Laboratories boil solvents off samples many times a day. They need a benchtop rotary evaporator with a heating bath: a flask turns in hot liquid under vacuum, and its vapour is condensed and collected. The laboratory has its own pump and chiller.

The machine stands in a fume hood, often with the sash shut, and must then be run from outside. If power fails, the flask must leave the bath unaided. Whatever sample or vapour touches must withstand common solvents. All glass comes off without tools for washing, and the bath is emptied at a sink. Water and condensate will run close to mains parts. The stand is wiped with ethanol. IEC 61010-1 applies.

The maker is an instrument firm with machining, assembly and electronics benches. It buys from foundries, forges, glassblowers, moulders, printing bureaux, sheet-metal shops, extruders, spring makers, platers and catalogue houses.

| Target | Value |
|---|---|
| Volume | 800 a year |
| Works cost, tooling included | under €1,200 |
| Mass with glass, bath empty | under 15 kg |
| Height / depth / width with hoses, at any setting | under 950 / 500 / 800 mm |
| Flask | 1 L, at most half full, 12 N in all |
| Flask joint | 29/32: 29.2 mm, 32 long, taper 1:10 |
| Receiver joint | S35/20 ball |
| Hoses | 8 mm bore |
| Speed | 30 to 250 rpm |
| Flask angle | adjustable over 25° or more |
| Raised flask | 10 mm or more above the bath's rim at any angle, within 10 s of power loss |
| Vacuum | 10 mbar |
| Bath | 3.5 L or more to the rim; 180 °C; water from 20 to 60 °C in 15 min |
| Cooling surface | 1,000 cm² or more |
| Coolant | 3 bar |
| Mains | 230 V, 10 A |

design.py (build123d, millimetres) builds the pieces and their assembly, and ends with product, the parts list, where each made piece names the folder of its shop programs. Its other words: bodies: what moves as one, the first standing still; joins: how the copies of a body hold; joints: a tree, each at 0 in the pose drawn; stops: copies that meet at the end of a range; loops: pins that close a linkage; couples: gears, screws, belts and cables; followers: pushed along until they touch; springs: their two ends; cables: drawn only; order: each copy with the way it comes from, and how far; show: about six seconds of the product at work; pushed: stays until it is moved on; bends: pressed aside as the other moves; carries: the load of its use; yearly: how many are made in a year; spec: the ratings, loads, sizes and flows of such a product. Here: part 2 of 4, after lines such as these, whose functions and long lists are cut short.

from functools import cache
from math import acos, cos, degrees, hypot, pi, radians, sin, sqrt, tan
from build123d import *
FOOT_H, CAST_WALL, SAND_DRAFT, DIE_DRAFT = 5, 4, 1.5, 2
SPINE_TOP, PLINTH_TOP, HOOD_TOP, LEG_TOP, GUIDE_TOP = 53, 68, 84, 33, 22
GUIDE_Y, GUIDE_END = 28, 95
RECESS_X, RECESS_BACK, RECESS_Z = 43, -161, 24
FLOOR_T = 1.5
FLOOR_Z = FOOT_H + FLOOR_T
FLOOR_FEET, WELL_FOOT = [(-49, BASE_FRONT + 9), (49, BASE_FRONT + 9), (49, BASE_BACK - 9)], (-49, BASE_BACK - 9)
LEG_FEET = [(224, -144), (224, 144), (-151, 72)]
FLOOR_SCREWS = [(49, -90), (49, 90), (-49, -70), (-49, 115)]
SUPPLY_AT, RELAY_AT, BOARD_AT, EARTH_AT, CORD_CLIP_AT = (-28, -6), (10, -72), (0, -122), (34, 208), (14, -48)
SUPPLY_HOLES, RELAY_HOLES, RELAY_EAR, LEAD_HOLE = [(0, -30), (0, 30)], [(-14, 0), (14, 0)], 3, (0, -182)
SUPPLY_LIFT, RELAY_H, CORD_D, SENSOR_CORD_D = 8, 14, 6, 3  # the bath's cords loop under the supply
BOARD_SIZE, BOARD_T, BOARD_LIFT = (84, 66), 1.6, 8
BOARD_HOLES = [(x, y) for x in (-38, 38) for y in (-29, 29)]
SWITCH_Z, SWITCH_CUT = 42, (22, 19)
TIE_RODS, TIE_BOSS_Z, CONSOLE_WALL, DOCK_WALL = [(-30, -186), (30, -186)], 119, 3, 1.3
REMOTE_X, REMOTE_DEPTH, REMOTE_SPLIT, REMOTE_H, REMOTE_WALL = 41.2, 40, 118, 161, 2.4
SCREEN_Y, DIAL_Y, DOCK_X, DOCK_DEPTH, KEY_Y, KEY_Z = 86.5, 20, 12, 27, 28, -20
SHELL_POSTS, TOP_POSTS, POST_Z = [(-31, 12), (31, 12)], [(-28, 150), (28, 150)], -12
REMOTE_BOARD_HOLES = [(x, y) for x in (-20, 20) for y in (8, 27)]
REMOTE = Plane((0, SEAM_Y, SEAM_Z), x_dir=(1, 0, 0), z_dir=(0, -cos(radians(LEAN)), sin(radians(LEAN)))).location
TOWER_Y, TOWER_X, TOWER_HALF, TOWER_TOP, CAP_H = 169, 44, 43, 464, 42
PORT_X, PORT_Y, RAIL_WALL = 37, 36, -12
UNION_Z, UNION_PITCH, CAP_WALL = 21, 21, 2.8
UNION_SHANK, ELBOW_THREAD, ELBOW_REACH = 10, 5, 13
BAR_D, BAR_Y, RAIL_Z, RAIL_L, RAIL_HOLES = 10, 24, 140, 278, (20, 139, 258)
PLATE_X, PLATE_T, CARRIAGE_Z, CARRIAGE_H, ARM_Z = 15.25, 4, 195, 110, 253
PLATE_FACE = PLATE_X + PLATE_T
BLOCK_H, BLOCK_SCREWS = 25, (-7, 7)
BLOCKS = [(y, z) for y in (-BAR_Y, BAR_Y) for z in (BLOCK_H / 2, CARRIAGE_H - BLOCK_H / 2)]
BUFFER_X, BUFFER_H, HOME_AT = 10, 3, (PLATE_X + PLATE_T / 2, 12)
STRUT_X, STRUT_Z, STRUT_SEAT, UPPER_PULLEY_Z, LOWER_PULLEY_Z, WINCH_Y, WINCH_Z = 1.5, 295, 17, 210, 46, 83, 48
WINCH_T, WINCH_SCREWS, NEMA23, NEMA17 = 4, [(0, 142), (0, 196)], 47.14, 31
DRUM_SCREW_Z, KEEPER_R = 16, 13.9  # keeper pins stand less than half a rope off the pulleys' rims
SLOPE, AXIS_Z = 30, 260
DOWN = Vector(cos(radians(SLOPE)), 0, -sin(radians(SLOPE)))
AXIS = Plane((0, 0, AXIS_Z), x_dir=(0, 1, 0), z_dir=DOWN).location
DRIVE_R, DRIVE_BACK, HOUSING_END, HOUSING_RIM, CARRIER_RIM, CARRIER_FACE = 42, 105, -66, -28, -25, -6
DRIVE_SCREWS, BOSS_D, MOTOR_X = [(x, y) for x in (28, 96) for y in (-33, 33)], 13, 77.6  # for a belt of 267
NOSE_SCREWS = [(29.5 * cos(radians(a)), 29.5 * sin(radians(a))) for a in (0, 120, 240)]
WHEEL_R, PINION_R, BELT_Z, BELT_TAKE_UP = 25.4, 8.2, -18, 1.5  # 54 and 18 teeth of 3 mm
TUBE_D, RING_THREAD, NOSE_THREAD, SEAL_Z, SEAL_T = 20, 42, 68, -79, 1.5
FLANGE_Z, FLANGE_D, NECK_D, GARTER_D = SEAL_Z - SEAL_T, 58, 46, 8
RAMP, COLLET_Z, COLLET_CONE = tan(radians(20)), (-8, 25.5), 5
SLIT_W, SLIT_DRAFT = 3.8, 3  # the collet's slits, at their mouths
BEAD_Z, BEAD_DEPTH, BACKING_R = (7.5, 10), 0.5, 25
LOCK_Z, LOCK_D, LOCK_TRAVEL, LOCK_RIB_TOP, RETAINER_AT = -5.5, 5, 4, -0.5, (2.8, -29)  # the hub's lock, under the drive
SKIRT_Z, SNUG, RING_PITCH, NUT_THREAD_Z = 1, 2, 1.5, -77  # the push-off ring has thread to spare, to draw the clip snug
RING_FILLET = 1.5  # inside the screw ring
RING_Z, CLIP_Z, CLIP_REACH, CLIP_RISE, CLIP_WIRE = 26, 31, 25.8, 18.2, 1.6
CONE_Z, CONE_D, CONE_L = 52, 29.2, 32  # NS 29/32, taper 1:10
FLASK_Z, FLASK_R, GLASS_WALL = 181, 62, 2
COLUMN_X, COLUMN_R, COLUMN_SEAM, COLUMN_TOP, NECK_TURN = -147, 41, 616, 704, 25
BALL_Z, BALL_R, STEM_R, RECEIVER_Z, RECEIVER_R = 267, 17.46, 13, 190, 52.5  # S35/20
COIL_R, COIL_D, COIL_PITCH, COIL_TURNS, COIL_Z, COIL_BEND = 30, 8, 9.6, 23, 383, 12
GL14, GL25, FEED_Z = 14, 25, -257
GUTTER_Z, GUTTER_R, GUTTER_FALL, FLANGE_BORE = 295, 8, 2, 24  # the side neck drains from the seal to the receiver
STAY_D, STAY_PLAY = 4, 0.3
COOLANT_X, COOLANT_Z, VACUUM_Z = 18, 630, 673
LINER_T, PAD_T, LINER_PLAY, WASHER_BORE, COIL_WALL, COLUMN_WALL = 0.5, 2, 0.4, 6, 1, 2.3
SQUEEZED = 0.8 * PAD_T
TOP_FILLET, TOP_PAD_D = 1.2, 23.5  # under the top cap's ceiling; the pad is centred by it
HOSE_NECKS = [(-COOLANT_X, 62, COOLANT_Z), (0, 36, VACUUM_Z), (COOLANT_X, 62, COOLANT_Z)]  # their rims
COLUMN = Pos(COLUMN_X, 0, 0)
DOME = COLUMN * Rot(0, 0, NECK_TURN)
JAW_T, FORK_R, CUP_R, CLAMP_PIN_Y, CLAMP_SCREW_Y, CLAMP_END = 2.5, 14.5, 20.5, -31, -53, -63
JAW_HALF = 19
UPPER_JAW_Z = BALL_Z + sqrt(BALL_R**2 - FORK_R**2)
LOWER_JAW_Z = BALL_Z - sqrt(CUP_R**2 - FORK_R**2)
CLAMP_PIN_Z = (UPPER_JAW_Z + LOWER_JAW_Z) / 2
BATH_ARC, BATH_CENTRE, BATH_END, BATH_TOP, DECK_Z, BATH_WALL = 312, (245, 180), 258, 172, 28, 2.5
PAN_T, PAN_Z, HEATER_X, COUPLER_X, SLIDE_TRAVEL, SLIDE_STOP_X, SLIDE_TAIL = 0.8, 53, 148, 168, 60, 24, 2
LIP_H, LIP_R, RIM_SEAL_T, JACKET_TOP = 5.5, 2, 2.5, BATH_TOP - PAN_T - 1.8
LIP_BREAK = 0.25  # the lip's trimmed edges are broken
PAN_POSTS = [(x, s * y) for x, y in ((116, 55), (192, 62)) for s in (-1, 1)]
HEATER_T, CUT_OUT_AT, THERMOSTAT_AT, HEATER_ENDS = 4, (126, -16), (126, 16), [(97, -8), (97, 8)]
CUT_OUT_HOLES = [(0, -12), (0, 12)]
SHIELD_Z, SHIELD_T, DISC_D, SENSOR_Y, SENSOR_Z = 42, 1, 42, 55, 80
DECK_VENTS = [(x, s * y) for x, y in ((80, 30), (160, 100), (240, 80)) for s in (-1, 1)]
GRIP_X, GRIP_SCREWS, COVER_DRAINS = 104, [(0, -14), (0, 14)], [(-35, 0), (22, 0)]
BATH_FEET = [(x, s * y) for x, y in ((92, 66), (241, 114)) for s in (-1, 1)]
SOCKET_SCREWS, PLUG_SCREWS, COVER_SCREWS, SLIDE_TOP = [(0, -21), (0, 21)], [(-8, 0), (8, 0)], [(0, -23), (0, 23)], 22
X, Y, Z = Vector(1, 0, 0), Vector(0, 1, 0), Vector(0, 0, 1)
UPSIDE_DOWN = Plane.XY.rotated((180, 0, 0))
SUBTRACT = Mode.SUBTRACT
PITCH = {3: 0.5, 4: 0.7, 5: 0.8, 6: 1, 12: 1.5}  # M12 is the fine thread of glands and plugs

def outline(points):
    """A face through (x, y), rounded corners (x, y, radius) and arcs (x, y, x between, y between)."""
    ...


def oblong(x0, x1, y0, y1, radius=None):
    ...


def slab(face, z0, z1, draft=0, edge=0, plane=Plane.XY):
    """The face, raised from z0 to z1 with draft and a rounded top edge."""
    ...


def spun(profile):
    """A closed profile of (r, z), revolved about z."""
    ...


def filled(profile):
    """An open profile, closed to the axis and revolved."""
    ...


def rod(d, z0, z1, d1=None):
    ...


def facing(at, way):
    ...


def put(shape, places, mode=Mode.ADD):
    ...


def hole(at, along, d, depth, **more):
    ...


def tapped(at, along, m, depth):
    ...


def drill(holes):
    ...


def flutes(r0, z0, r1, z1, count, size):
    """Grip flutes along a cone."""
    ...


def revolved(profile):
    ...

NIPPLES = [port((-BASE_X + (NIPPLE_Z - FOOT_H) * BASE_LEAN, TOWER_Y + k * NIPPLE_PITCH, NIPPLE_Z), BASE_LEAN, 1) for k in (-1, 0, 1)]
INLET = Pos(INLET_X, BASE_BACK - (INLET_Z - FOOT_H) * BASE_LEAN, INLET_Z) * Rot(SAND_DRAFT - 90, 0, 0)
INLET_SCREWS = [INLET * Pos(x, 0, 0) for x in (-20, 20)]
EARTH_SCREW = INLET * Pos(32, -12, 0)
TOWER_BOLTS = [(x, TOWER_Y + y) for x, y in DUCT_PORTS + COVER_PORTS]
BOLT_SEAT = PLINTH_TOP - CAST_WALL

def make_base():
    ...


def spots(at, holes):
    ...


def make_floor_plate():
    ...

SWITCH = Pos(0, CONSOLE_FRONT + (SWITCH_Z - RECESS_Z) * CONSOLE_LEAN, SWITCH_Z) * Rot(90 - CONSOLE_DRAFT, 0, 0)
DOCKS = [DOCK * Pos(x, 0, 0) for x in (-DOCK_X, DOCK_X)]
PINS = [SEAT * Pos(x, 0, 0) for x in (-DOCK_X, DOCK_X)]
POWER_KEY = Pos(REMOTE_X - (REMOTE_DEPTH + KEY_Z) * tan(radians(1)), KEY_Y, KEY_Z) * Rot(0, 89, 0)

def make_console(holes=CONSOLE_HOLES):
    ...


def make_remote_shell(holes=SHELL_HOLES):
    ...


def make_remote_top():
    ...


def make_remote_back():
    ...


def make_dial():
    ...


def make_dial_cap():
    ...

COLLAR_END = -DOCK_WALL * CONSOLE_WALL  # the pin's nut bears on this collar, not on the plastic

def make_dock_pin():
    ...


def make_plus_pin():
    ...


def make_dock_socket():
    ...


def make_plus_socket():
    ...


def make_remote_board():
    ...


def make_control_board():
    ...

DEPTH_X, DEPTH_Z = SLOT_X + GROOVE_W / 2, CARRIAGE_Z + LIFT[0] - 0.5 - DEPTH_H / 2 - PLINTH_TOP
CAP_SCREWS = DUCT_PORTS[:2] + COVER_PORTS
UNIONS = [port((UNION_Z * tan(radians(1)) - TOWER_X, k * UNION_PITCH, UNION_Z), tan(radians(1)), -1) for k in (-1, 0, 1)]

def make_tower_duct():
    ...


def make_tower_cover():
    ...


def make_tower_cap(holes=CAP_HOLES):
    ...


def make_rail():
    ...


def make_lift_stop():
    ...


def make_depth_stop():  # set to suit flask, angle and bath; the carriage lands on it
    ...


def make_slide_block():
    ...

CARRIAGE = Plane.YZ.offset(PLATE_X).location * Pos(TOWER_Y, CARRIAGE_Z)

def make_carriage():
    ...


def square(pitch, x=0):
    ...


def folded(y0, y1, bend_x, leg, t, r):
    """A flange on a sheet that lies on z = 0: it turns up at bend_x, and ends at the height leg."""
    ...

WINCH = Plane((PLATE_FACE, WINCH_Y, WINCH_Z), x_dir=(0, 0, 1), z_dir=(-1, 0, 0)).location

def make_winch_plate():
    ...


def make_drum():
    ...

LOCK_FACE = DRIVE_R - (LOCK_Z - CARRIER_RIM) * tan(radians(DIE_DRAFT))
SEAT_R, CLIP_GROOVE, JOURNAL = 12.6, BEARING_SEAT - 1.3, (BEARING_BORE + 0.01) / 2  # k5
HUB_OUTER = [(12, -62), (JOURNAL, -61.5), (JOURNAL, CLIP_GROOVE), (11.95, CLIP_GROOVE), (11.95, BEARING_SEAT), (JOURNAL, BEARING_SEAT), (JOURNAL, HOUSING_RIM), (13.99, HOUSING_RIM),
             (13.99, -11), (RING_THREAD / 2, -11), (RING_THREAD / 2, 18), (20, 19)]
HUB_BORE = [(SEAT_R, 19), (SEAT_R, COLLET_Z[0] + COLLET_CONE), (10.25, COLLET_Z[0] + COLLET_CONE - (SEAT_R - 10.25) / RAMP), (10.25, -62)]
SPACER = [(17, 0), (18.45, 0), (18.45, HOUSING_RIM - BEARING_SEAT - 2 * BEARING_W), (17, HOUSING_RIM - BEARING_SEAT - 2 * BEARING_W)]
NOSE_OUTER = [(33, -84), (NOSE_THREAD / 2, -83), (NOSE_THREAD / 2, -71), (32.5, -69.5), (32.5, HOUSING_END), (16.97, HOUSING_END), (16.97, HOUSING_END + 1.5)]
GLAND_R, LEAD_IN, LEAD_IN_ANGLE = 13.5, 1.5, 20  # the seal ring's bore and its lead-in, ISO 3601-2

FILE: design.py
NOSE_BORE = [(11.5, HOUSING_END + 1.5), (11.5, SEAL_Z + 3.7), (GLAND_R, SEAL_Z + 3.7), (GLAND_R, SEAL_Z + LEAD_IN), (GLAND_R + LEAD_IN * tan(radians(LEAD_IN_ANGLE)), SEAL_Z),
             (FLANGE_D / 2 + 0.3, SEAL_Z), (FLANGE_D / 2 + 0.3, -84)]
NOSE_HOLES = [tapped((x, y, HOUSING_END), -Z, 3, 7.5) for x, y in NOSE_SCREWS]  # blind, so that the seal's seat is unbroken
BACKING_W, BACKING_DEPTH = 2.5, 1.6  # for an O-ring that presses the PTFE onto the ground flange
HUB_HOLES = [hole(way * RING_THREAD / 2 + LOCK_Z * Z, -way, LOCK_D + 0.3, 4) for way in (Y.rotate(Axis.Z, 60 * k) for k in range(6))]
LOCK_TIP, LOCK_NECK, LOCK_HEAD = RING_THREAD / 2 + 0.8, -RETAINER_AT[1] - 0.96, LOCK_FACE + 0.2 + LOCK_TRAVEL
LOCK_PIN = [(0, LOCK_TIP), (LOCK_D / 2 - 0.5, LOCK_TIP), (LOCK_D / 2, LOCK_TIP + 0.5), (LOCK_D / 2, LOCK_NECK), (1.7, LOCK_NECK), (1.7, LOCK_NECK + 6.3), (LOCK_D / 2, LOCK_NECK + 6.3),
            (LOCK_D / 2, LOCK_HEAD), (6, LOCK_HEAD), (6, LOCK_HEAD + 2), (5.5, LOCK_HEAD + 2.5), (0, LOCK_HEAD + 2.5)]
LOCK_SPRING_D, LOCK_WIRE, LOCK_SPRING_L = 6.5, 0.5, 9.35
SEAL = [(9.9, FLANGE_Z), (FLANGE_D / 2, FLANGE_Z), (FLANGE_D / 2, SEAL_Z), (11, SEAL_Z), (11, SEAL_Z + 4.5), (10.3, SEAL_Z + 4.5), (9.9, SEAL_Z + 3.5)]
GARTER_R, GARTER_Z = (NECK_D + GARTER_D) / 2, FLANGE_Z - 5 - GARTER_D / 2


def make_hub():
    with BuildPart() as part:
        add(spun(HUB_OUTER + HUB_BORE))
        drill(HUB_HOLES)
    return part.part


def make_lock_button():
    return revolved(LOCK_PIN)


def make_lock_spring():
    return ring(LOCK_SPRING_D - 2 * LOCK_WIRE, LOCK_SPRING_D, 0, LOCK_SPRING_L)


def make_bearing_spacer():
    return revolved(SPACER)


def make_nose():
    with BuildPart() as part:
        add(spun(NOSE_OUTER + NOSE_BORE))
        add(ring(2 * BACKING_R - BACKING_W, 2 * BACKING_R + BACKING_W, SEAL_Z, SEAL_Z + BACKING_DEPTH), mode=SUBTRACT)
        drill(NOSE_HOLES)
    return part.part


def make_seal():
    return revolved(SEAL)


def make_condenser_nut():
    r, bore = NOSE_THREAD / 2, FLANGE_D / 2 + 0.3
    cone = GARTER_Z - GARTER_D / sqrt(2) - GARTER_R  # the 45 degree seat that touches the spring ring
    with BuildPart() as part:
        add(spun([(r, NUT_THREAD_Z), (r + 0.3, NUT_THREAD_Z), (r + 0.5, -68.5), (38.8, -68.5), (38.1, -90.2, 4), (32.9, -95.5, 3), (bore, -95.5), (bore, cone + bore), (r, cone + r)]))
        flutes(39.7, -71, 38.9, -95.5, 18, 4)
    return part.part


def collet_profile():
    """The outside from the hub's end up, and the bore back down; its bead clicks into the vapour tube's groove."""
    (z0, z1), r, bore, bead = COLLET_Z, SEAT_R - 0.6, TUBE_D / 2 - 0.03, TUBE_D / 2 - BEAD_DEPTH + 0.05
    tip = SEAT_R + 0.1 - COLLET_CONE * RAMP
    return ([(tip, z0), (r, z0 + (r - tip) / RAMP), (r - 0.3, z1 - (r - 0.3 - tip) / RAMP), (tip, z1)],
            [(bore, z1), (bore - 0.15, BEAD_Z[1] + 0.15), (bead, BEAD_Z[1]), (bead, BEAD_Z[0]), (bore - 0.15, BEAD_Z[0] - 0.5), (bore, z0)])


def collet_slits(end):
    z0, z1 = COLLET_Z
    with BuildPart() as part:
        with PolarLocations(0, 3, 60 * end):
            add(slab(oblong(8, 14, -SLIT_W / 2, SLIT_W / 2), -z1 if end else z0, -z0 - 7 if end else z1 - 7, SLIT_DRAFT, plane=UPSIDE_DOWN if end else Plane.XY))
    return part.part


def make_collet():
    outside, bore = collet_profile()
    with BuildPart() as part:
        add(spun(outside + bore))
        for end in (0, 1):
            add(collet_slits(end), mode=SUBTRACT)
    return part.part


def make_screw_ring():
    r, z, shoulder = RING_THREAD / 2, COLLET_Z[1] - COLLET_CONE, RING_Z - SNUG
    with BuildPart() as part:
        add(spun([(r, SKIRT_Z), (25.6, SKIRT_Z), (24.5, shoulder), (r, shoulder), (r, 40), (18, 40), (17.8, RING_Z, RING_FILLET), (SEAT_R - (RING_Z - z) * RAMP, RING_Z), (SEAT_R, z), (r, z, RING_FILLET)]))
        flutes(26.4, SKIRT_Z + 3, 25.4, shoulder, 12, 3.5)
    return part.part


CLIP_HOLES = [facing((0, 0, CLIP_Z), s * X) for s in (-1, 1)]


def make_push_off_ring():
    r, face = RING_THREAD / 2, CONE_Z - 1.5
    with BuildPart() as part:
        add(spun([(r, RING_Z), (24.3, RING_Z), (23, 63, 1), (20.4, 63), (20.2, face), (15.3, face), (15.3, face - 3), (r, face - 3)]))
        add(slab(oblong(-25, 25, -30, 0.9 - CLIP_RISE), -64, -face, 1, plane=UPSIDE_DOWN), mode=SUBTRACT)
        put(rod(CLIP_WIRE + 0.1, r - 1, 25), CLIP_HOLES, SUBTRACT)
    return part.part


CLIP_BEND = 3.2
CLIP_PATH = [(s * x, y, z) for s in (-1, 1) for x, y, z in [(21.6, 0, 0), (28, 0, 0), (21, CLIP_RISE, CLIP_REACH)][::-s]]


def make_flask_clip():
    with BuildPart() as part:
        with BuildLine() as path:
            FilletPolyline(*CLIP_PATH, radius=CLIP_BEND)
        with BuildSketch(Plane(CLIP_PATH[0], z_dir=-X)):
            Circle(CLIP_WIRE / 2)
        sweep(path=path.wire())
    return part.part


# Glass: each piece is an outer and an inner profile; stock is what the grinder takes

def vapour_tube(stock=0):
    r, tip, end = CONE_D / 2, (CONE_D - CONE_L / 10) / 2, CONE_Z + CONE_L
    shank, (z0, z1) = TUBE_D / 2 + stock, BEAD_Z
    groove = [(shank, z0 - 1), (shank - BEAD_DEPTH, z0), (shank - BEAD_DEPTH, z1), (shank, z1 + 0.3)]  # its steep flank sets the depth
    return ([(shank - 0.7, -184), (shank, -181), *groove, (shank, 38), (r + stock, 46, 4), (r + stock, CONE_Z), (tip + stock, end)],
            [(7.7, -185), (7.7, 39, 4), (12.2, 47, 3), (10.8, end + 1)])


def pear(r):
    """The bulb, from where its cone of 30 degrees meets it."""
    return [(r * sqrt(3) / 2, FLASK_Z - r / 2), (0, FLASK_Z + r, r, FLASK_Z)]


def flask(stock=0):
    r, neck = CONE_D / 2 - stock, 17.4
    return ([(r, CONE_Z), (19.5, CONE_Z, 1), (19.5, CONE_Z + 4, 1), (neck, CONE_Z + 4), (neck, FLASK_Z - 2 * FLASK_R + neck * sqrt(3), 20), *pear(FLASK_R)],
            [(r + 0.05, CONE_Z - 1), (r - CONE_L / 20, CONE_Z + CONE_L), *pear(FLASK_R - GLASS_WALL)])


def on_ball(z, r, x, side):
    return x, z + side * sqrt(r * r - x * x)


def receiver(stock=0):
    def side(bulb, neck, cup, rim):
        return [(0, RECEIVER_Z - bulb), (*on_ball(RECEIVER_Z, bulb, neck + 4, 1), bulb, RECEIVER_Z), (neck, on_ball(RECEIVER_Z, bulb, neck, 1)[1] + 0.2, 3),
                on_ball(BALL_Z, cup, neck, -1), (sqrt(cup**2 - rim**2), BALL_Z - rim, *on_ball(BALL_Z, cup, 0.85 * cup, -1))]
    return side(RECEIVER_R, STEM_R, CUP_R, 2), side(RECEIVER_R - GLASS_WALL, STEM_R - GLASS_WALL, BALL_R - stock, 1)


def column(stock=0):
    ball = BALL_R + stock
    return ([on_ball(BALL_Z, ball, 10.5, -1), (*on_ball(BALL_Z, ball, STEM_R, 1), ball, BALL_Z), (STEM_R, 290, 3), (COLUMN_R, 297, 8), (COLUMN_R, COLUMN_SEAM)],
            [(9.5, BALL_Z - 19), (9.5, BALL_Z - 10), (14.5, BALL_Z, 6), (10.5, BALL_Z + 10, 6), (10.5, 292, 5), (COLUMN_R - COLUMN_WALL, 299, 6), (COLUMN_R - COLUMN_WALL, COLUMN_SEAM + 1)])


def wide_neck(stock=0):
    """Its bore narrows to the seal so steeply that the lower side falls away from it."""
    r, z, mouth = NECK_D / 2, FLANGE_Z, FLANGE_BORE / 2
    cone = (r - 2.5 - mouth) / tan(radians(SLOPE + GUTTER_FALL))
    return [(r, -145), (r, z - 5), (FLANGE_D / 2, z - 5, 1), (FLANGE_D / 2, z + stock)], [(r - 2.5, -146), (r - 2.5, z - cone), (mouth, z), (mouth, z + 1)]


def gutter():
    r = GUTTER_R + COLUMN_WALL
    return GUTTER_Z * Z, X.rotate(Axis.Y, -GUTTER_FALL), [(r, 5), (r, 57)], [(GUTTER_R, 4), (GUTTER_R, 56)]


def hose_neck(z0, z1):
    """GL14, with a bore of 8."""
    return [(GL14 / 2, z0), (GL14 / 2, z1)], [(COIL_D / 2, z0 - 1), (COIL_D / 2, z1 + 1)]


def dome():
    """Its neck is GL25."""
    return ([(COLUMN_R, COLUMN_SEAM), (COLUMN_R, 645, 12), (GL25 / 2, 656, 6), (GL25 / 2, COLUMN_TOP)],
            [(COLUMN_R - COLUMN_WALL, COLUMN_SEAM - 1), (COLUMN_R - COLUMN_WALL, 643.4, 9.7), (9, 654.6, 8), (9, COLUMN_TOP + 1)])


def column_arms(stock=0):
    at = Vector(-COLUMN_X, 0, AXIS_Z)
    return [(at, DOWN, *wide_neck(stock)), gutter(), (at, -DOWN, *hose_neck(210, -FEED_Z))]


def dome_arms():
    return [(Vector(x, 0, z), Y, *hose_neck(26 if x else 5, y)) for x, y, z in HOSE_NECKS]


def blown(outer, inner, arms=()):
    with BuildPart() as part:
        add(filled(outer))
        for at, way, skin, _ in arms:
            add(facing(at, way) * filled(skin))
        add(filled(inner), mode=SUBTRACT)
        for at, way, _, bore in arms:
            add(facing(at, way) * filled(bore), mode=SUBTRACT)
    return part.part


def make_vapour_tube():
    return blown(*vapour_tube())


def make_evaporating_flask():
    return blown(*flask())


def make_receiver():
    return blown(*receiver())


def make_condenser_body():
    return blown(*column(), column_arms())


def make_condenser_dome():
    return blown(*dome(), dome_arms())


def coil_leads():
    """From the right neck down to the coil's foot, and from its head to the left neck."""
    foot, head = Vector(0, -COIL_R, COIL_Z), Vector(0, -COIL_R, COIL_Z + COIL_TURNS * COIL_PITCH)
    right, left, run = Vector(COOLANT_X, 10, COOLANT_Z), Vector(-COOLANT_X, 10, COOLANT_Z), -27.5 * X
    return [right + 32 * Y, right, Vector(right.X, right.Y, COIL_Z), foot - run, foot], [head, head + run, left, left + 32 * Y]


def make_coil():  # one coil and a straight return
    def tube(path, heading):
        with BuildPart() as part:
            with BuildSketch(Plane(path @ 0, z_dir=heading)):
                Circle(COIL_D / 2)
                Circle(COIL_D / 2 - COIL_WALL, mode=SUBTRACT)
            sweep(path=path, is_frenet=len(path.edges()) == 1)
        return part.part

    down, up = (tube(FilletPolyline(*lead, radius=COIL_BEND).wire(), lead[1] - lead[0]) for lead in coil_leads())
    turn = tube(Rot(0, 0, -90) * Helix(COIL_PITCH, COIL_PITCH, COIL_R, lefthand=True), -X)
    return down.fuse(*(Pos(0, 0, COIL_Z + k * COIL_PITCH) * turn for k in range(COIL_TURNS)), up, glue=True, tol=1e-3)


STAY_L = COLUMN_R - COLUMN_WALL - STAY_PLAY - COIL_R - COIL_D / 2
STAYS = [Rot(0, 0, -90 - a) * facing((COIL_R + COIL_D / 2, 0, COIL_Z + COIL_PITCH * a / 360), X) for a in (60, 180, 300)]


def make_coil_stay():  # fused to the lowest turn; it steadies the coil's foot in the column
    return rod(STAY_D, 0, STAY_L)


def cap(thread, d, height, ceiling, opening=0, root=0):
    """A GL cap; the neck's rim lies at z = 0."""
    top, corner = ceiling + 2.5, (thread / 2, ceiling, root) if root else (thread / 2, ceiling)
    with BuildPart() as part:
        add(spun([(thread / 2, top - height), (d / 2, top - height), (d / 2 - 0.03 * height, top, 0.8), (opening / 2, top), (opening / 2, ceiling), corner]))
        flutes(d / 2 - 0.06, top - height + 2, d / 2 - 0.03 * height, top, 20, 0.9)
    return part.part


def make_top_cap():
    return cap(GL25, 31, 20, LINER_T + SQUEEZED, root=TOP_FILLET)


def make_feed_cap():
    return cap(GL14, 20, 17, LINER_T + SQUEEZED)


def make_hose_cap():
    return cap(GL14, 20, 17, SQUEEZED + 2, 9.6)


def make_top_liner():
    return rod(GL25 - LINER_PLAY, 0, LINER_T)


def make_feed_liner():
    return rod(GL14 - LINER_PLAY, 0, LINER_T)


def make_top_pad():
    return rod(TOP_PAD_D, 0, PAD_T)


def make_feed_pad():
    return rod(GL14 - LINER_PLAY, 0, PAD_T)


def make_hose_washer():
    return ring(WASHER_BORE, GL14 - LINER_PLAY, 0, PAD_T)


def make_vacuum_washer():
    return make_hose_washer()


def barbed(r, z0, z1):
    """Two barbs whose crests are 1.15 x the hose's bore."""
    step = (z1 - z0) / 3
    return [(r, z0), (r, z0 + step), (1.15 * r, z0 + step), (r, z0 + 2 * step), (1.15 * r, z0 + 2 * step), (0.9 * r, z1)]


BARB = [(2.7, 0), (5.95, 0), (5.95, 1.7), *barbed(4, 2.2, 23.7), (2.4, 24)]  # its flange passes the GL14 cap's crests of 12.3


def make_barb():
    return revolved(BARB)


def make_vacuum_barb():
    return make_barb()


def fork(upper):
    """A jaw's flat middle."""
    half = jaw_half(upper) - 2 * JAW_T
    with BuildSketch() as sketch:
        add(outline([(-half, CLAMP_END, 4), (half, CLAMP_END, 4), (half, -22, 2), (21, -12, 10), (21, 14, 2.5), (-21, 14, 2.5), (-21, -12, 10), (-half, -22, 2)]))
        Circle(FORK_R, mode=SUBTRACT)
        Rectangle(2 * FORK_R, 20, align=(Align.CENTER, Align.MIN), mode=SUBTRACT)
        if not upper:
            with Locations((0, CLAMP_SCREW_Y)):
                Circle(2.7, mode=SUBTRACT)
    return sketch.sketch


def jaw_half(upper):
    return JAW_HALF if upper else JAW_HALF - JAW_T - 0.4


EAR_Y, EAR_PIN = (CLAMP_PIN_Y - 5, CLAMP_PIN_Y + 5), CLAMP_PIN_Z - LOWER_JAW_Z + JAW_T
EAR_H, EAR_HOLES = EAR_PIN + 4.5, [hole((JAW_HALF + 0.5, CLAMP_PIN_Y, EAR_PIN), -X, 3.2, 2 * JAW_HALF + 2)]


def jaw(upper):
    with BuildPart() as part:
        add(slab(fork(upper), 0, JAW_T))
        ear = folded(*EAR_Y, jaw_half(upper) - 2 * JAW_T, EAR_H, JAW_T, JAW_T)
        add([ear, mirror(ear, Plane.YZ, mode=Mode.PRIVATE)])
        drill(EAR_HOLES)
    return part.part


def make_upper_jaw():
    return jaw(True)


def make_lower_jaw():
    return jaw(False)


SPRING_D, SPRING_WIRE, SPRING_L = 7, 0.7, UPPER_JAW_Z - LOWER_JAW_Z - 2


def make_clamp_spring():
    return ring(SPRING_D - 2 * SPRING_WIRE, SPRING_D, 0, SPRING_L)


# Bath

def shield(inset, nose, corner, end=BATH_END):
    """The bath's plan: two arcs that meet in a rounded nose, and a straight end."""
    (cx, cy), r = BATH_CENTRE, BATH_ARC - inset
    side = lambda x: sqrt(r * r - (x - cx) ** 2) - cy
    tip, end, mid = cx - sqrt(r * r - cy * cy), end - inset, 130
    with BuildSketch() as sketch:
        add(outline([(end, -side(end), mid, -side(mid)), (end, side(end)), (tip, 0, mid, side(mid))]))
        fillet(sketch.vertices().group_by(Axis.X)[-1], corner)
        fillet(sketch.vertices().sort_by(Axis.X)[0], nose)
    return sketch.sketch


def bath_plan(inset, up=0):
    return shield(3.5 * (1 - up) + inset, 66 - 57 * up - inset, 12 - inset)


def jacket_body(inset):
    with BuildPart() as part:
        loft([Pos(0, 0, DECK_Z + k / 4 * (JACKET_TOP - DECK_Z)) * bath_plan(inset, k / 4) for k in range(5)])
    return part.part


def make_bath_jacket():
    with BuildPart() as part:
        add(jacket_body(0))
        add(jacket_body(BATH_WALL), mode=SUBTRACT)
    return part.part


def pan_rim(out):
    """The plan of the rim, this far outside the middle of its lip's radius."""
    return bath_plan(0.5 - out, 1)


def pan_wall(y):
    """A place on the liner's end wall, facing out."""
    return Pos(230 + 7 * (SENSOR_Z - PAN_Z) / (BATH_TOP - PAN_Z), y, SENSOR_Z) * Plane((0, 0, 0), x_dir=Y, z_dir=(BATH_TOP - PAN_Z, 0, -7)).location


SENSOR, PAN_SHEET, HEATER_Z = pan_wall(SENSOR_Y), (-40, 290, -165, 165), PAN_Z - HEATER_T
HEATER_SCREWS = spots(CUT_OUT_AT, CUT_OUT_HOLES) + spots(THERMOSTAT_AT, CUT_OUT_HOLES)
HEATER_HOLES, SENSOR_HOLE = [tapped((x, y, HEATER_Z), Z, 3, HEATER_T + 1) for x, y in HEATER_SCREWS], 6.1


def pan_section(z, inset):
    up = (z - PAN_Z) / (BATH_TOP - PAN_Z)
    return Pos(0, 0, z) * shield(20 - 12 * up + inset, 80 - 64 * up - inset, 38 - 6 * up - inset, 250 - 5 * up)


@cache
def pan_form(t):
    """All that lies above a skin t inside the liner's outer face: the floor's radius, the wall, the die's radius, the flange and its lip."""
    floor, top, turns = PAN_Z + t, BATH_TOP - PAN_T + t, [radians(a) for a in (12, 30, 50, 70, 90)]
    low = [pan_section(floor + (18 - t) * (cos(turns[0]) - cos(a)), 18 - (18 - t) * sin(a)) for a in turns]
    high = [pan_section(top - (4 + t) * (cos(turns[0]) - cos(a)), (4 + t) * sin(a) - 4) for a in turns[::-1]]
    lip = [Pos(0, 0, top - (LIP_R + t) * (cos(turns[0]) - cos(a))) * pan_rim((LIP_R + t) * sin(a)) for a in turns[::-1]]
    with BuildPart() as part:
        add(slab(oblong(*PAN_SHEET), BATH_TOP - LIP_H + t, top + 20))
        add(slab(pan_rim(LIP_R + t), PAN_Z, top - (LIP_R + t) * cos(turns[0])), mode=SUBTRACT)
        loft(lip, mode=SUBTRACT)
        for sections in (high, [low[-1], high[0]], low):
            loft(sections)
    return part.part


def make_bath_liner():
    with BuildPart() as part:
        add(pan_form(0))
        add(pan_form(PAN_T), mode=SUBTRACT)
        add(slab(oblong(*PAN_SHEET) - pan_rim(LIP_R + PAN_T), PAN_Z, BATH_TOP - LIP_H + PAN_T), mode=SUBTRACT)
        chamfer(part.edges().filter_by(Plane.XY).filter_by_position(Axis.Z, BATH_TOP - LIP_H - 0.01, BATH_TOP - LIP_H + 0.01), LIP_BREAK)
        add(SENSOR * rod(SENSOR_HOLE, -2, 1), mode=SUBTRACT)
    return part.part


def heat_plate_blank():
    with BuildSketch() as sketch:
        add(shield(34.5, 65.5, 23.5, 250))
        with Locations(*PAN_POSTS):
            Circle(5, mode=SUBTRACT)
    return sketch.sketch


def make_heat_plate():  # spreads the element's heat over the whole floor
    with BuildPart() as part:
        add(slab(heat_plate_blank(), HEATER_Z, PAN_Z))
        drill(HEATER_HOLES)
    return part.part


def make_heat_shield():  # bright, between the heater and the plastics under it
    with BuildPart() as part:
        with BuildSketch(Plane.XY.offset(SHIELD_Z)):
            add(shield(25, 70, 25, 250))
            for places, d in ((PAN_POSTS, 4.5), (HEATER_ENDS, 12), ([(COUPLER_X, 0)], DISC_D)):
                with Locations(*places):
                    Circle(d / 2, mode=SUBTRACT)
            with Locations(CUT_OUT_AT, THERMOSTAT_AT):
                RectangleRounded(36, 20, 6, mode=SUBTRACT)
        extrude(amount=SHIELD_T)
    return part.part


def lead_in_ribs():
    """They slide down the slide's round boss and bring the socket over the plug from 10 off."""
    with BuildPart() as part:
        put(slab(oblong(33.4, 44, -1, 1), BATH_WALL - DECK_Z, -2, 0.7, plane=UPSIDE_DOWN), [Rot(0, 0, a) for a in range(-125, 126, 50)])
        add(rod(2 * 41.5, 2, 12, 2 * 31.5), mode=SUBTRACT)
    return Pos(COUPLER_X, 0) * part.part


def foot_room():
    under = DECK_Z - BATH_WALL
    with BuildPart() as part:
        add(slab(bath_plan(BATH_WALL - 0.4), FOOT_H, under, 1, 1))
        add(slab(oblong(-5, 100, -GUIDE_Y - 4, GUIDE_Y + 4), FOOT_H, under, 3))
        add(slab(oblong(200, 280, -62, 62), FOOT_H, 17, 10, 3))
    return part.part


def make_bath_foot():
    with BuildPart() as part:
        add(slab(bath_plan(-0.4), FOOT_H, DECK_Z, 1))
        add(foot_room(), mode=SUBTRACT)
        add(slab(bath_plan(BATH_WALL + 0.3) - bath_plan(BATH_WALL + 2.1), DECK_Z, DECK_Z + 2.5))
        put(rod(14.5, FOOT_H, DECK_Z - 1, 15.3), BATH_FEET)
        put(rod(10, FOOT_H + 2.5, DECK_Z, 10.8), BATH_FEET, SUBTRACT)
        add(lead_in_ribs())
        for places, d in ((PAN_POSTS, 4.5), (DECK_VENTS, 6), ([(COUPLER_X, 0)], 29), (spots((COUPLER_X, 0), SOCKET_SCREWS), 3.4)):
            put(rod(d, DECK_Z - 3, DECK_Z), places, SUBTRACT)
        put(rod(7, DECK_Z, DECK_Z + 7, 6.6), [CUT_OUT_AT])  # guides a pin to the cut-out's button
        put(rod(3.6, DECK_Z - 3, DECK_Z + 7, 3.2), [CUT_OUT_AT], SUBTRACT)
    return part.part


def slide_body(inset):
    with BuildPart() as part:
        add(slab(oblong(SLIDE_TAIL + inset, COUPLER_X, inset - 22.7, 22.7 - inset, 4), FLOOR_Z, 17 - inset, 1.5, 0.6 if inset else 2.5))
        add(Pos(COUPLER_X, 0) * filled([(33 - inset, FLOOR_Z), (32.5 - inset, SLIDE_TOP - inset, 3.5 - inset), (0, SLIDE_TOP - inset)]))
    return part.part


def wire_gap():
    return slab(oblong(SLIDE_TAIL - 4, SLIDE_TAIL + 6, 4.5, 16), FLOOR_Z, 14.2, 3)


def make_bath_slide():
    with BuildPart() as part:
        add(slide_body(0))
        add(slide_body(2.5), mode=SUBTRACT)
        put(spun([(2, 3.5), (3.47, 3.5), (3.55, FLOOR_Z), (3.7, 15), (1.8, 15)]), [(SLIDE_STOP_X, 0)])
        put(spun([(1.15, FLOOR_Z + FLOOR_T), (3, FLOOR_Z + FLOOR_T), (3.2, SLIDE_TOP - 2.5), (1.05, SLIDE_TOP - 2.5)]), spots((COUPLER_X, 0), COVER_SCREWS))
        put(spun([(1.15, FLOOR_Z + FLOOR_T), (3, FLOOR_Z + FLOOR_T), (3.2, 15), (1.05, 15)]), spots((GRIP_X, 0), GRIP_SCREWS))
        for y0, y1, d in ((-12, 1, CORD_D), (0, 12, SENSOR_CORD_D)):  # ribs that grip the cords against the cover
            add(slab(oblong(GRIP_X - 0.9, GRIP_X + 0.9, y0, y1), -15, -FLOOR_Z - FLOOR_T - 0.8 * d, 1, plane=UPSIDE_DOWN))
        add(Pos(COUPLER_X, 0) * ring(20.6, 24.6, SLIDE_TOP - 1.15, SLIDE_TOP), mode=SUBTRACT)  # for the plug's O-ring
        add(wire_gap(), mode=SUBTRACT)
        for places, d in ((spots((COUPLER_X, 0), PLUG_SCREWS), 3.4), ([(COUPLER_X, 0)], 9)):
            put(rod(d, SLIDE_TOP - 3, SLIDE_TOP), places, SUBTRACT)
    return part.part


def make_slide_cover():
    with BuildPart() as part:
        with BuildSketch():
            add(oblong(SLIDE_TAIL + 3, COUPLER_X, -19.8, 19.8, 4))
            with Locations((COUPLER_X, 0)):
                Circle(30)
            for places, d in ((spots((COUPLER_X, 0), COVER_SCREWS + COVER_DRAINS) + spots((GRIP_X, 0), GRIP_SCREWS), 3.2), ([(SLIDE_STOP_X, 0)], 7.8)):
                with Locations(*places):
                    Circle(d / 2, mode=SUBTRACT)
        extrude(amount=FLOOR_T)
    return part.part


# Bought parts

HEADS = {"ISO4762": {3: (5.5, 3), 4: (7, 4), 5: (8.5, 5)}, "ISO7380": {3: (5.7, 1.65), 4: (7.6, 2.2)}, "ISO10642": {4: (8.96, 2.48)},
         "TAPPING": {2.2: (4.2, 1.8), 2.9: (5.5, 2.4)}}


@cache
def screw(name):
    kind, size = name.split()
    d, length = map(float, size.lstrip("M").split("x"))
    across, h = HEADS[kind][d]
    r, top = across / 2, 0 if kind == "ISO10642" else h
    head = {"ISO4762": [(r, 0), (r, 0.9 * h), (r - 0.1 * h, h)], "ISO10642": [(r, 0)]}.get(kind, [(r, 0), (r, 0.25 * h), (0.5 * r, h, 0.82 * r, 0.72 * h)])
    tip = [(0.3, -length), (d / 2, 0.8 * d - length)] if kind == "TAPPING" else [(0.39 * d, -length), (d / 2, 0.12 * d - length)]
    with BuildPart() as part:
        add(filled([*tip, (d / 2, top - h), *head]))
        with BuildSketch(Plane.XY.offset(top)):
            RegularPolygon(0.36 * d, 6)
        extrude(amount=-0.55 * h, mode=SUBTRACT)
    return part.part


@cache
def nut(d, flats, h):
    with BuildPart() as part:
        with BuildSketch():
            RegularPolygon(flats / 2, 6, major_radius=False)
            Circle(d / 2, mode=SUBTRACT)
        extrude(amount=h)
    return part.part


def ring(bore, d, z0, z1):
    return revolved([(bore / 2, z0), (d / 2, z0), (d / 2, z1), (bore / 2, z1)])


def rivet(grip):
    return filled([(0, -grip - 1.8), (2.6, -grip, 1.7, -grip - 1.2), (1.5, -grip), (1.5, 0), (2.6, 0), (0, 1.8, 1.7, 1.2)])


def unit(bodies, cuts=()):
    with BuildPart() as part:
        add(bodies)
        for cut in cuts:
            add(cut, mode=SUBTRACT)
    return part.part


def block(w, d, z0, z1, radius=None):
    return slab(oblong(-w / 2, w / 2, -d / 2, d / 2, radius), z0, z1)


def at_each(shape, places):
    return [Pos(*at) * shape for at in places]


def stepper(side, length, pilot, shaft, cuts):
    return unit([block(side, side, -length, 0, side / 14), rod(pilot, 0, 1.6)], [rod(shaft + 0.1, -20, 2), *cuts])


def flatted(d, length):
    return unit([rod(d, -20, length)], [Pos(d / 2, 0) * block(1, d, length - 15, length)])


def grommet(bore, r):
    return revolved([(bore, -1.5), (r + 1.5, -1.5), (r + 1.5, 0), (r, 0), (r, CAST_WALL), (r + 1, CAST_WALL), (r, CAST_WALL + 2), (bore, CAST_WALL + 2)])


def make_belt():
    lean = acos((WHEEL_R - PINION_R) / MOTOR_X)

    def loop(t):
        (a, b), (c, d) = ((x + (r + t) * cos(lean), (r + t) * sin(lean)) for x, r in ((0, WHEEL_R), (MOTOR_X, PINION_R)))
        return outline([(a, b), (a, -b, -WHEEL_R - t, 0), (c, -d), (c, d, MOTOR_X + PINION_R + t, 0)])
    return slab(loop(1.3) - loop(0), BELT_Z, BELT_Z + 6)


def make_spring_ring():
    with BuildPart() as part:
        with BuildSketch(Plane.XZ), Locations((GARTER_R, 0)):
            Circle(GARTER_D / 2)
            Circle(GARTER_D / 2 - 0.7, mode=SUBTRACT)
        revolve(axis=Axis.Z, revolution_arc=357)
    return part.part


def make_strut_tube():
    stud = facing((0, 0, 0), X) * filled([(3, 0), (3, 9), (5, 9), (5, PLATE_X - STRUT_X), (3, PLATE_X - STRUT_X), (3, 25)])
    return unit([filled([(7.5, -205), (7.5, -18), (4.5, -18), (4.5, -5), (0, 7, 7, 0)]), stud], [rod(6.1, -205, -20)])


def make_strut_rod():
    return filled([(2.5, -9.5), (2.5, 0), (5, 0), (5, 3), (3, 3), (3, 4.5), (4.5, 15, 6.5, 10), (4.5, 28), (3, 28), (3, 213)])


def bulkhead(wall, outside):
    return revolved([(2.5, -wall - UNION_SHANK), (4, -wall - UNION_SHANK), (4, 0), *outside])


def make_nipple():
    return bulkhead(CAST_WALL, [(8, 0), (8, 3), (7, 3), (7, 16), (2.5, 16)])


def make_union():
    return bulkhead(CAP_WALL, [(7.5, 0), (7.5, 7), (6, 7), (6, 10), *barbed(4, 10, 28), (2.5, 28)])


ELBOW_LEG = facing((0, 0, -ELBOW_REACH), Y)


def make_elbow():
    return unit([Pos(0, 0, -7) * nut(5, 11, 7), rod(8.6, -ELBOW_REACH - 4.3, -7), ELBOW_LEG * filled([(4, 0), (4, 6), *barbed(3, 6, 20)])],
                [rod(8, -ELBOW_THREAD, 0), rod(5, -ELBOW_REACH - 2.6, 0), ELBOW_LEG * rod(4.6, 0, 20)])


def make_cord_clip():
    return unit([Pos(-12.5, 0) * block(16, 10, 0, 7.8, 1), block(10, 10, 0, RELAY_EAR, 1)],
                [rod(4.5, 0, RELAY_EAR), *(facing((x, 0, 4), Y) * rod(d, -5, 5) for x, d in ((-15, CORD_D), (-9, SENSOR_CORD_D)))])


def disc_switch(button):
    return unit([rod(16, -9, 0), block(30, 5, -10, -8), rod(3, -9 - button, 0), block(7, 31, -1, 0, 3)], at_each(rod(3.2, -1, 0), CUT_OUT_HOLES))


def make_inlet():
    return unit([block(48, 36, 0, 2.5, 4), block(29, 29, -24, 0, 2)], [Pos(0, -4) * block(24.5, 16.5, -14, 3, 2), *at_each(rod(3.4, 0, 3), [(-20, 0), (20, 0)])]) \
        + at_each(block(2, 4, -14, -1), [(-7, -2), (0, -6), (7, -2)])


def thread(male, d, pitch, z0, z1, at=(0, 0)):
    return {"male": male, "d": d, "pitch": pitch, "from": [*at, z0], "to": [*at, z1]}


def threads(d, z0, z1, places):
    return [thread(False, d, PITCH[d], z0, z1, at) for at in places]


# Places

TOWER, CAP = Pos(0, TOWER_Y, PLINTH_TOP), Pos(0, TOWER_Y, TOWER_TOP - CAP_H)
RAIL, WINCH_MOTOR = Pos(0, TOWER_Y, RAIL_Z), Plane.YZ.offset(PLATE_FACE - WINCH_T).location * Pos(WINCH_Y, WINCH_Z)
DRIVE_MOTOR, DIAL, DRUM_AT = AXIS * Pos(MOTOR_X, 0, HOUSING_RIM), REMOTE * Pos(0, DIAL_Y), WINCH_MOTOR * Pos(0, 0, 2.5)
PULLEY_PINS = [facing((PLATE_FACE, TOWER_Y, z), X) for z in (LOWER_PULLEY_Z, UPPER_PULLEY_Z)]
PULLEYS = [pin * Pos(0, 0, 0.05 + 6 * k) for pin in PULLEY_PINS for k in (0, 1)]
HOSE_PORTS = [*(DOME * facing(at, Y) for at in HOSE_NECKS), *(at * Pos(0, 0, 16) for at in NIPPLES)]
TOP_PORT, FEED_PORT, FLIP = COLUMN * Pos(0, 0, COLUMN_TOP), AXIS * facing((0, 0, FEED_Z), -Z), Rot(180, 0, 0)
CLAMP_SCREW, COUPLER = COLUMN * Pos(0, CLAMP_SCREW_Y), Pos(COUPLER_X, 0)

CONTROL_BOARD, UNDER_DECK = Pos(*BOARD_AT, FOOT_H + BOARD_LIFT), DECK_Z - BATH_WALL
CUT_OUT, THERMOSTAT, ANTENNA = Pos(*CUT_OUT_AT, HEATER_Z), Pos(*THERMOSTAT_AT, HEATER_Z), SWITCH * Pos(0, 50, -CONSOLE_WALL)
EARTHS = [Pos(*EARTH_AT, FLOOR_Z), EARTH_SCREW * Pos(0, 0, -CAST_WALL) * FLIP, pan_wall(-SENSOR_Y) * Pos(0, 0, 1)]  # floor plate, base, liner
INSIDE_WALLS = [*(CAP * at * Pos(0, 0, -CAP_WALL) for at in UNIONS), *(at * Pos(0, 0, -CAST_WALL) for at in NIPPLES)]
ELBOWS = [at * Pos(0, 0, ELBOW_THREAD - UNION_SHANK) for at in INSIDE_WALLS]
LIFT_STOP, DEPTH_SCREW, HUB_LOCK = RAIL * Pos(0, 0, RAIL_L), TOWER * facing((DEPTH_X, TOWER_HALF, DEPTH_Z), Y), AXIS * facing((0, 0, LOCK_Z), -Y)
HOME = LIFT_STOP * Pos(*HOME_AT, 1.5 - BUFFER_H)  # senses the carriage at the top, where the steps are counted from
SCREWS = {"Floor screw": "ISO7380 M4x8", "Supply screw": "ISO7380 M3x14", "Relay screw": "ISO7380 M4x10", "Board screw": "ISO7380 M3x6", "Inlet screw": "ISO7380 M3x6",
          "Tower bolt": "ISO4762 M5x16", "Cap screw": "ISO4762 M4x12", "Rail screw": "ISO10642 M4x10", "Stop screw": "ISO7380 M4x10", "Block screw": "ISO7380 M3x10",
          "Arm screw": "ISO4762 M5x16", "Winch screw": "ISO7380 M4x8", "Winch motor screw": "ISO4762 M4x10", "Drive motor screw": "ISO7380 M3x6", "Drive screw": "ISO4762 M4x45",
          "Nose screw": "ISO4762 M3x10", "Remote screw": "TAPPING 2.9x9.5", "Remote board screw": "TAPPING 2.2x6.5", "Liner screw": "ISO7380 M4x10", "Coupler screw": "ISO7380 M3x8",
          "Cover screw": "TAPPING 2.9x9.5", "Grip screw": "TAPPING 2.9x6.5", "Heater screw": "ISO7380 M3x4", "Earth screw": "ISO7380 M4x10", "Clip screw": "ISO7380 M4x10"}


def screws(name, places):
    return [at * screw(SCREWS[name]) for at in places]


def below(places, z):
    return [Pos(x, y, z) * FLIP for x, y in places]


def each(shape, places):
    return [at * shape for at in places]


if __name__ == "__main__":
    assembly = Compound(children=[
        make_base(),  # Base-1
        Pos(0, 0, FOOT_H) * make_floor_plate(),  # Floor plate-1
        *at_each(Pos(0, 0, FOOT_H) * filled([(6, -FOOT_H), (7, 0), (2, 0), (2, 8)]), [*FLOOR_FEET, WELL_FOOT, *LEG_FEET]),  # Foot
        *screws("Floor screw", below(FLOOR_SCREWS, FOOT_H)),  # Floor screw
        *at_each(ring(3.2, 6, FLOOR_Z, FLOOR_Z + SUPPLY_LIFT), spots(SUPPLY_AT, SUPPLY_HOLES)),  # Supply spacer
        Pos(*SUPPLY_AT, FLOOR_Z + SUPPLY_LIFT) * unit([block(46, 88, 0, 30, 2)], at_each(rod(3, 0, 6), SUPPLY_HOLES)),  # Power supply-1
        *screws("Supply screw", below(spots(SUPPLY_AT, SUPPLY_HOLES), FOOT_H)),  # Supply screw
        Pos(*RELAY_AT, FLOOR_Z) * unit([block(37, 21, 0, RELAY_EAR, 2), block(19, 21, 0, RELAY_H, 1)], at_each(rod(4.5, 0, RELAY_EAR), RELAY_HOLES)),  # Heater relay-1
        *screws("Relay screw", below(spots(RELAY_AT, RELAY_HOLES), FOOT_H)),  # Relay screw
        *at_each(Pos(0, 0, FLOOR_Z + RELAY_EAR) * nut(4, 7, 3.2), spots(RELAY_AT, RELAY_HOLES)),  # Relay nut
        Pos(*CORD_CLIP_AT, FLOOR_Z) * make_cord_clip(),  # Cord clamp-1
        *screws("Clip screw", below([CORD_CLIP_AT], FOOT_H)),  # Clip screw
        Pos(*CORD_CLIP_AT, FLOOR_Z + RELAY_EAR) * nut(4, 7, 3.2),  # Clip nut-1
        *at_each(ring(3, 4.2, 0, BOARD_LIFT), [(x, y, FOOT_H) for x, y in spots(BOARD_AT, BOARD_HOLES)]),  # Standoff
        CONTROL_BOARD * make_control_board(),  # Control board-1
        *screws("Board screw", [CONTROL_BOARD * Pos(x, y, BOARD_T) for x, y in BOARD_HOLES]),  # Board screw
        Pos(*EARTH_AT, FOOT_H) * rod(4, 0, 12),  # Earth stud-1
        *screws("Earth screw", [EARTH_SCREW]),  # Earth screw
        *each(ring(4.3, 8, 0, 0.5), EARTHS),  # Lock washer
        *each(unit([rod(8, 0.5, 1.3), Pos(0, -8) * block(4, 12, 0.5, 1.3)], [rod(4.3, 0, 2)]), EARTHS),  # Earth terminal
        *each(Pos(0, 0, 1.3) * nut(4, 7, 3.2), EARTHS),  # Earth nut
        Pos(*LEAD_HOLE, RECESS_Z) * FLIP * grommet(8.5, 10),  # Base grommet-1
        INLET * make_inlet(),  # Mains inlet-1
        *screws("Inlet screw", [at * Pos(0, 0, 2.5) for at in INLET_SCREWS]),  # Inlet screw
        *each(make_nipple(), NIPPLES[::2]),  # Base nipple
        NIPPLES[1] * make_nipple(),  # Vacuum nipple-1
        make_console(),  # Console-1
        ANTENNA * block(40, 8, -0.6, 0),  # Antenna-1
        *at_each(ring(4, 5, -6, 0), [(x, y, TIE_BOSS_Z + 6) for x, y in TIE_RODS]),  # Console insert
        *at_each(rod(4, -110, 0), [(x, y, TIE_BOSS_Z + 6) for x, y in TIE_RODS]),  # Tie rod
        *each(nut(4, 7, 3.2), below(TIE_RODS, RECESS_Z - CAST_WALL)),  # Tie nut
        SWITCH * unit([block(25, 22, 0, 2, 1.5), block(*SWITCH_CUT, -18, 0)], [block(19.6, 16.6, -7, 2)]),  # Switch-1
        SWITCH * slab(outline([(-7.8, -2), (7.8, -2), (7.8, 3), (0, 3.3), (-7.8, 5.5)]), -9.7, 9.7, plane=Plane.YZ),  # Rocker-1
        PINS[0] * make_plus_pin(),  # Plus pin-1
        PINS[1] * make_dock_pin(),  # Dock pin-1
        *each(Pos(0, 0, COLLAR_END) * FLIP * ring(6.4, 12, 0, 1.6), PINS),  # Pin washer
        *each(Pos(0, 0, COLLAR_END - 1.6) * FLIP * nut(6, 10, 5.2), PINS),  # Pin nut
        REMOTE * make_remote_shell(),  # Remote shell-1
        REMOTE * make_remote_top(),  # Remote top-1
        REMOTE * make_remote_back(),  # Remote back-1
        *screws("Remote screw", [REMOTE * at for at in below(SHELL_POSTS + TOP_POSTS, POST_Z - 2)]),  # Remote screw
        REMOTE * DOCKS[0] * make_plus_socket(),  # Plus socket-1
        REMOTE * DOCKS[1] * make_dock_socket(),  # Dock socket-1
        REMOTE * POWER_KEY * filled([(3.5, -8), (3.5, 0), (4.5, 0), (4.5, 1, 0.6), (0, 1)]),  # Power key-1
        *each(nut(10, 16, 5), [REMOTE * at * Pos(0, 0, DOCK_WALL * REMOTE_WALL) for at in DOCKS]),  # Socket nut
        REMOTE * Pos(0, SCREEN_Y) * block(67, 105, -4, 0),  # Display-1
        REMOTE * Pos(0, 108, -REMOTE_DEPTH) * block(50, 60, 0, 8, 2),  # Cell-1
        REMOTE * Pos(0, 0, POST_Z - BOARD_T) * make_remote_board(),  # Remote board-1
        *screws("Remote board screw", [REMOTE * at for at in below(REMOTE_BOARD_HOLES, POST_Z - BOARD_T)]),  # Remote board screw
        DIAL * unit([block(12, 12, POST_Z, -5.5), rod(7, -5.5, -0.5)], [rod(6.1, -9, 0)]),  # Encoder-1
        DIAL * unit([rod(6, -9, 11.8)], [Pos(0, 3, 0) * block(7, 3, 1.5, 12)]),  # Encoder shaft-1
        DIAL * Pos(0, 0, 0.8) * make_dial(),  # Dial-1
        DIAL * Pos(0, 0, 13.8) * make_dial_cap(),  # Dial cap-1
        TOWER * make_tower_duct(),  # Tower duct-1
        TOWER * make_tower_cover(),  # Tower cover-1
        *screws("Tower bolt", below(TOWER_BOLTS, BOLT_SEAT)),  # Tower bolt
        CAP * make_tower_cap(),  # Tower cap-1
        *screws("Cap screw", [CAP * Pos(x, y, 3) for x, y in CAP_SCREWS]),  # Cap screw
        *each(make_union(), [CAP * at for at in UNIONS[::2]]),  # Hose union
        CAP * UNIONS[1] * make_union(),  # Vacuum union-1
        *each(FLIP * nut(8, 13, 4), INSIDE_WALLS),  # Union nut
        *each(make_elbow(), [at for k, at in enumerate(ELBOWS) if k % 3 != 1]),  # Hose elbow
        *each(make_elbow(), ELBOWS[1::3]),  # Vacuum elbow
        *each(ring(12, 14, 7, 17), [*(CAP * at for at in UNIONS), *(at * Pos(0, 0, 4) for at in HOSE_PORTS[:3])]),  # Hose clamp
        *each(ELBOW_LEG * revolved([(4, 5), (5.3, 5), (5.3, 18), (4.5, 18), (4.5, 6), (4, 6)]), ELBOWS),  # Hose ferrule
        RAIL * make_rail(),  # Rail-1
        *screws("Rail screw", [RAIL * facing((RAIL_WALL + 4, 0, z), X) for z in RAIL_HOLES]),  # Rail screw
        LIFT_STOP * make_lift_stop(),  # Lift stop-1
        *each(rod(6.7, -BUFFER_H, 0, 8), [LIFT_STOP * Pos(BUFFER_X, y) for y in (-BAR_Y, BAR_Y)]),  # Buffer
        HOME * rod(8, 0, 30),  # Home sensor-1
        LIFT_STOP * Pos(*HOME_AT, WINCH_T) * nut(8, 13, 4),  # Sensor nut-1
        TOWER * Pos(0, 0, DEPTH_Z) * make_depth_stop(),  # Depth stop-1
        DEPTH_SCREW * ring(5.3, 15, 0, 1.2),  # Depth washer-1
        DEPTH_SCREW * Pos(0, 0, 1.2) * filled([(2, -16), (2.5, -15.5), (2.5, 0), (5, 0), (5, 7.5), (10, 7.5, 0.5), (10, 11.5, 0.5), (0, 11.5)]),  # Depth screw-1
        *screws("Stop screw", [RAIL * Pos(0, y, RAIL_L + WINCH_T) for y in (-BAR_Y, BAR_Y)]),  # Stop screw
        CARRIAGE * make_carriage(),  # Carriage-1
        *at_each(make_slide_block(), [(0, TOWER_Y + y, CARRIAGE_Z + z) for y, z in BLOCKS]),  # Slide block
        *screws("Block screw", [CARRIAGE * Pos(y, z + k, PLATE_T) for y, z in BLOCKS for k in BLOCK_SCREWS]),  # Block screw
        Pos(STRUT_X, TOWER_Y, STRUT_Z) * make_strut_tube(),  # Gas spring-1
        Pos(STRUT_X, TOWER_Y, STRUT_SEAT) * make_strut_rod(),  # Gas spring rod-1
        facing((PLATE_FACE, TOWER_Y, STRUT_Z), X) * nut(6, 10, 5.2),  # Stud nut-1
        Pos(STRUT_X, TOWER_Y, STRUT_SEAT - WINCH_T) * FLIP * nut(5, 8, 4.7),  # Rod nut-1
        WINCH * make_winch_plate(),  # Winch plate-1
        *screws("Winch screw", [Pos(x, y, PLINTH_TOP) for x, y in WINCH_SCREWS]),  # Winch screw
        WINCH_MOTOR * stepper(56.4, 56, 38.1, 6.35, at_each(rod(5, -5, 0) + block(10, 10, -56, -5, 0.3), square(NEMA23))),  # Winch motor-1
        WINCH_MOTOR * flatted(6.35, 21),  # Winch shaft-1
        *screws("Winch motor screw", [WINCH_MOTOR * at for at in below(square(NEMA23), -5)]),  # Winch motor screw
        DRUM_AT * make_drum(),  # Drum-1
        *each(rod(3, -6, 0), [DRUM_AT * facing((8.675, 0, DRUM_SCREW_Z), X), AXIS * facing((20, 0, -21.3), X), DRIVE_MOTOR * facing((8, 0, 6.5), X)]),  # Set screw
        *each(filled([(2.5, -9.5), (2.5, 0), (2.99, 0), (2.99, 12), (5, 12), (5, 16.5)]), PULLEY_PINS),  # Pulley pin
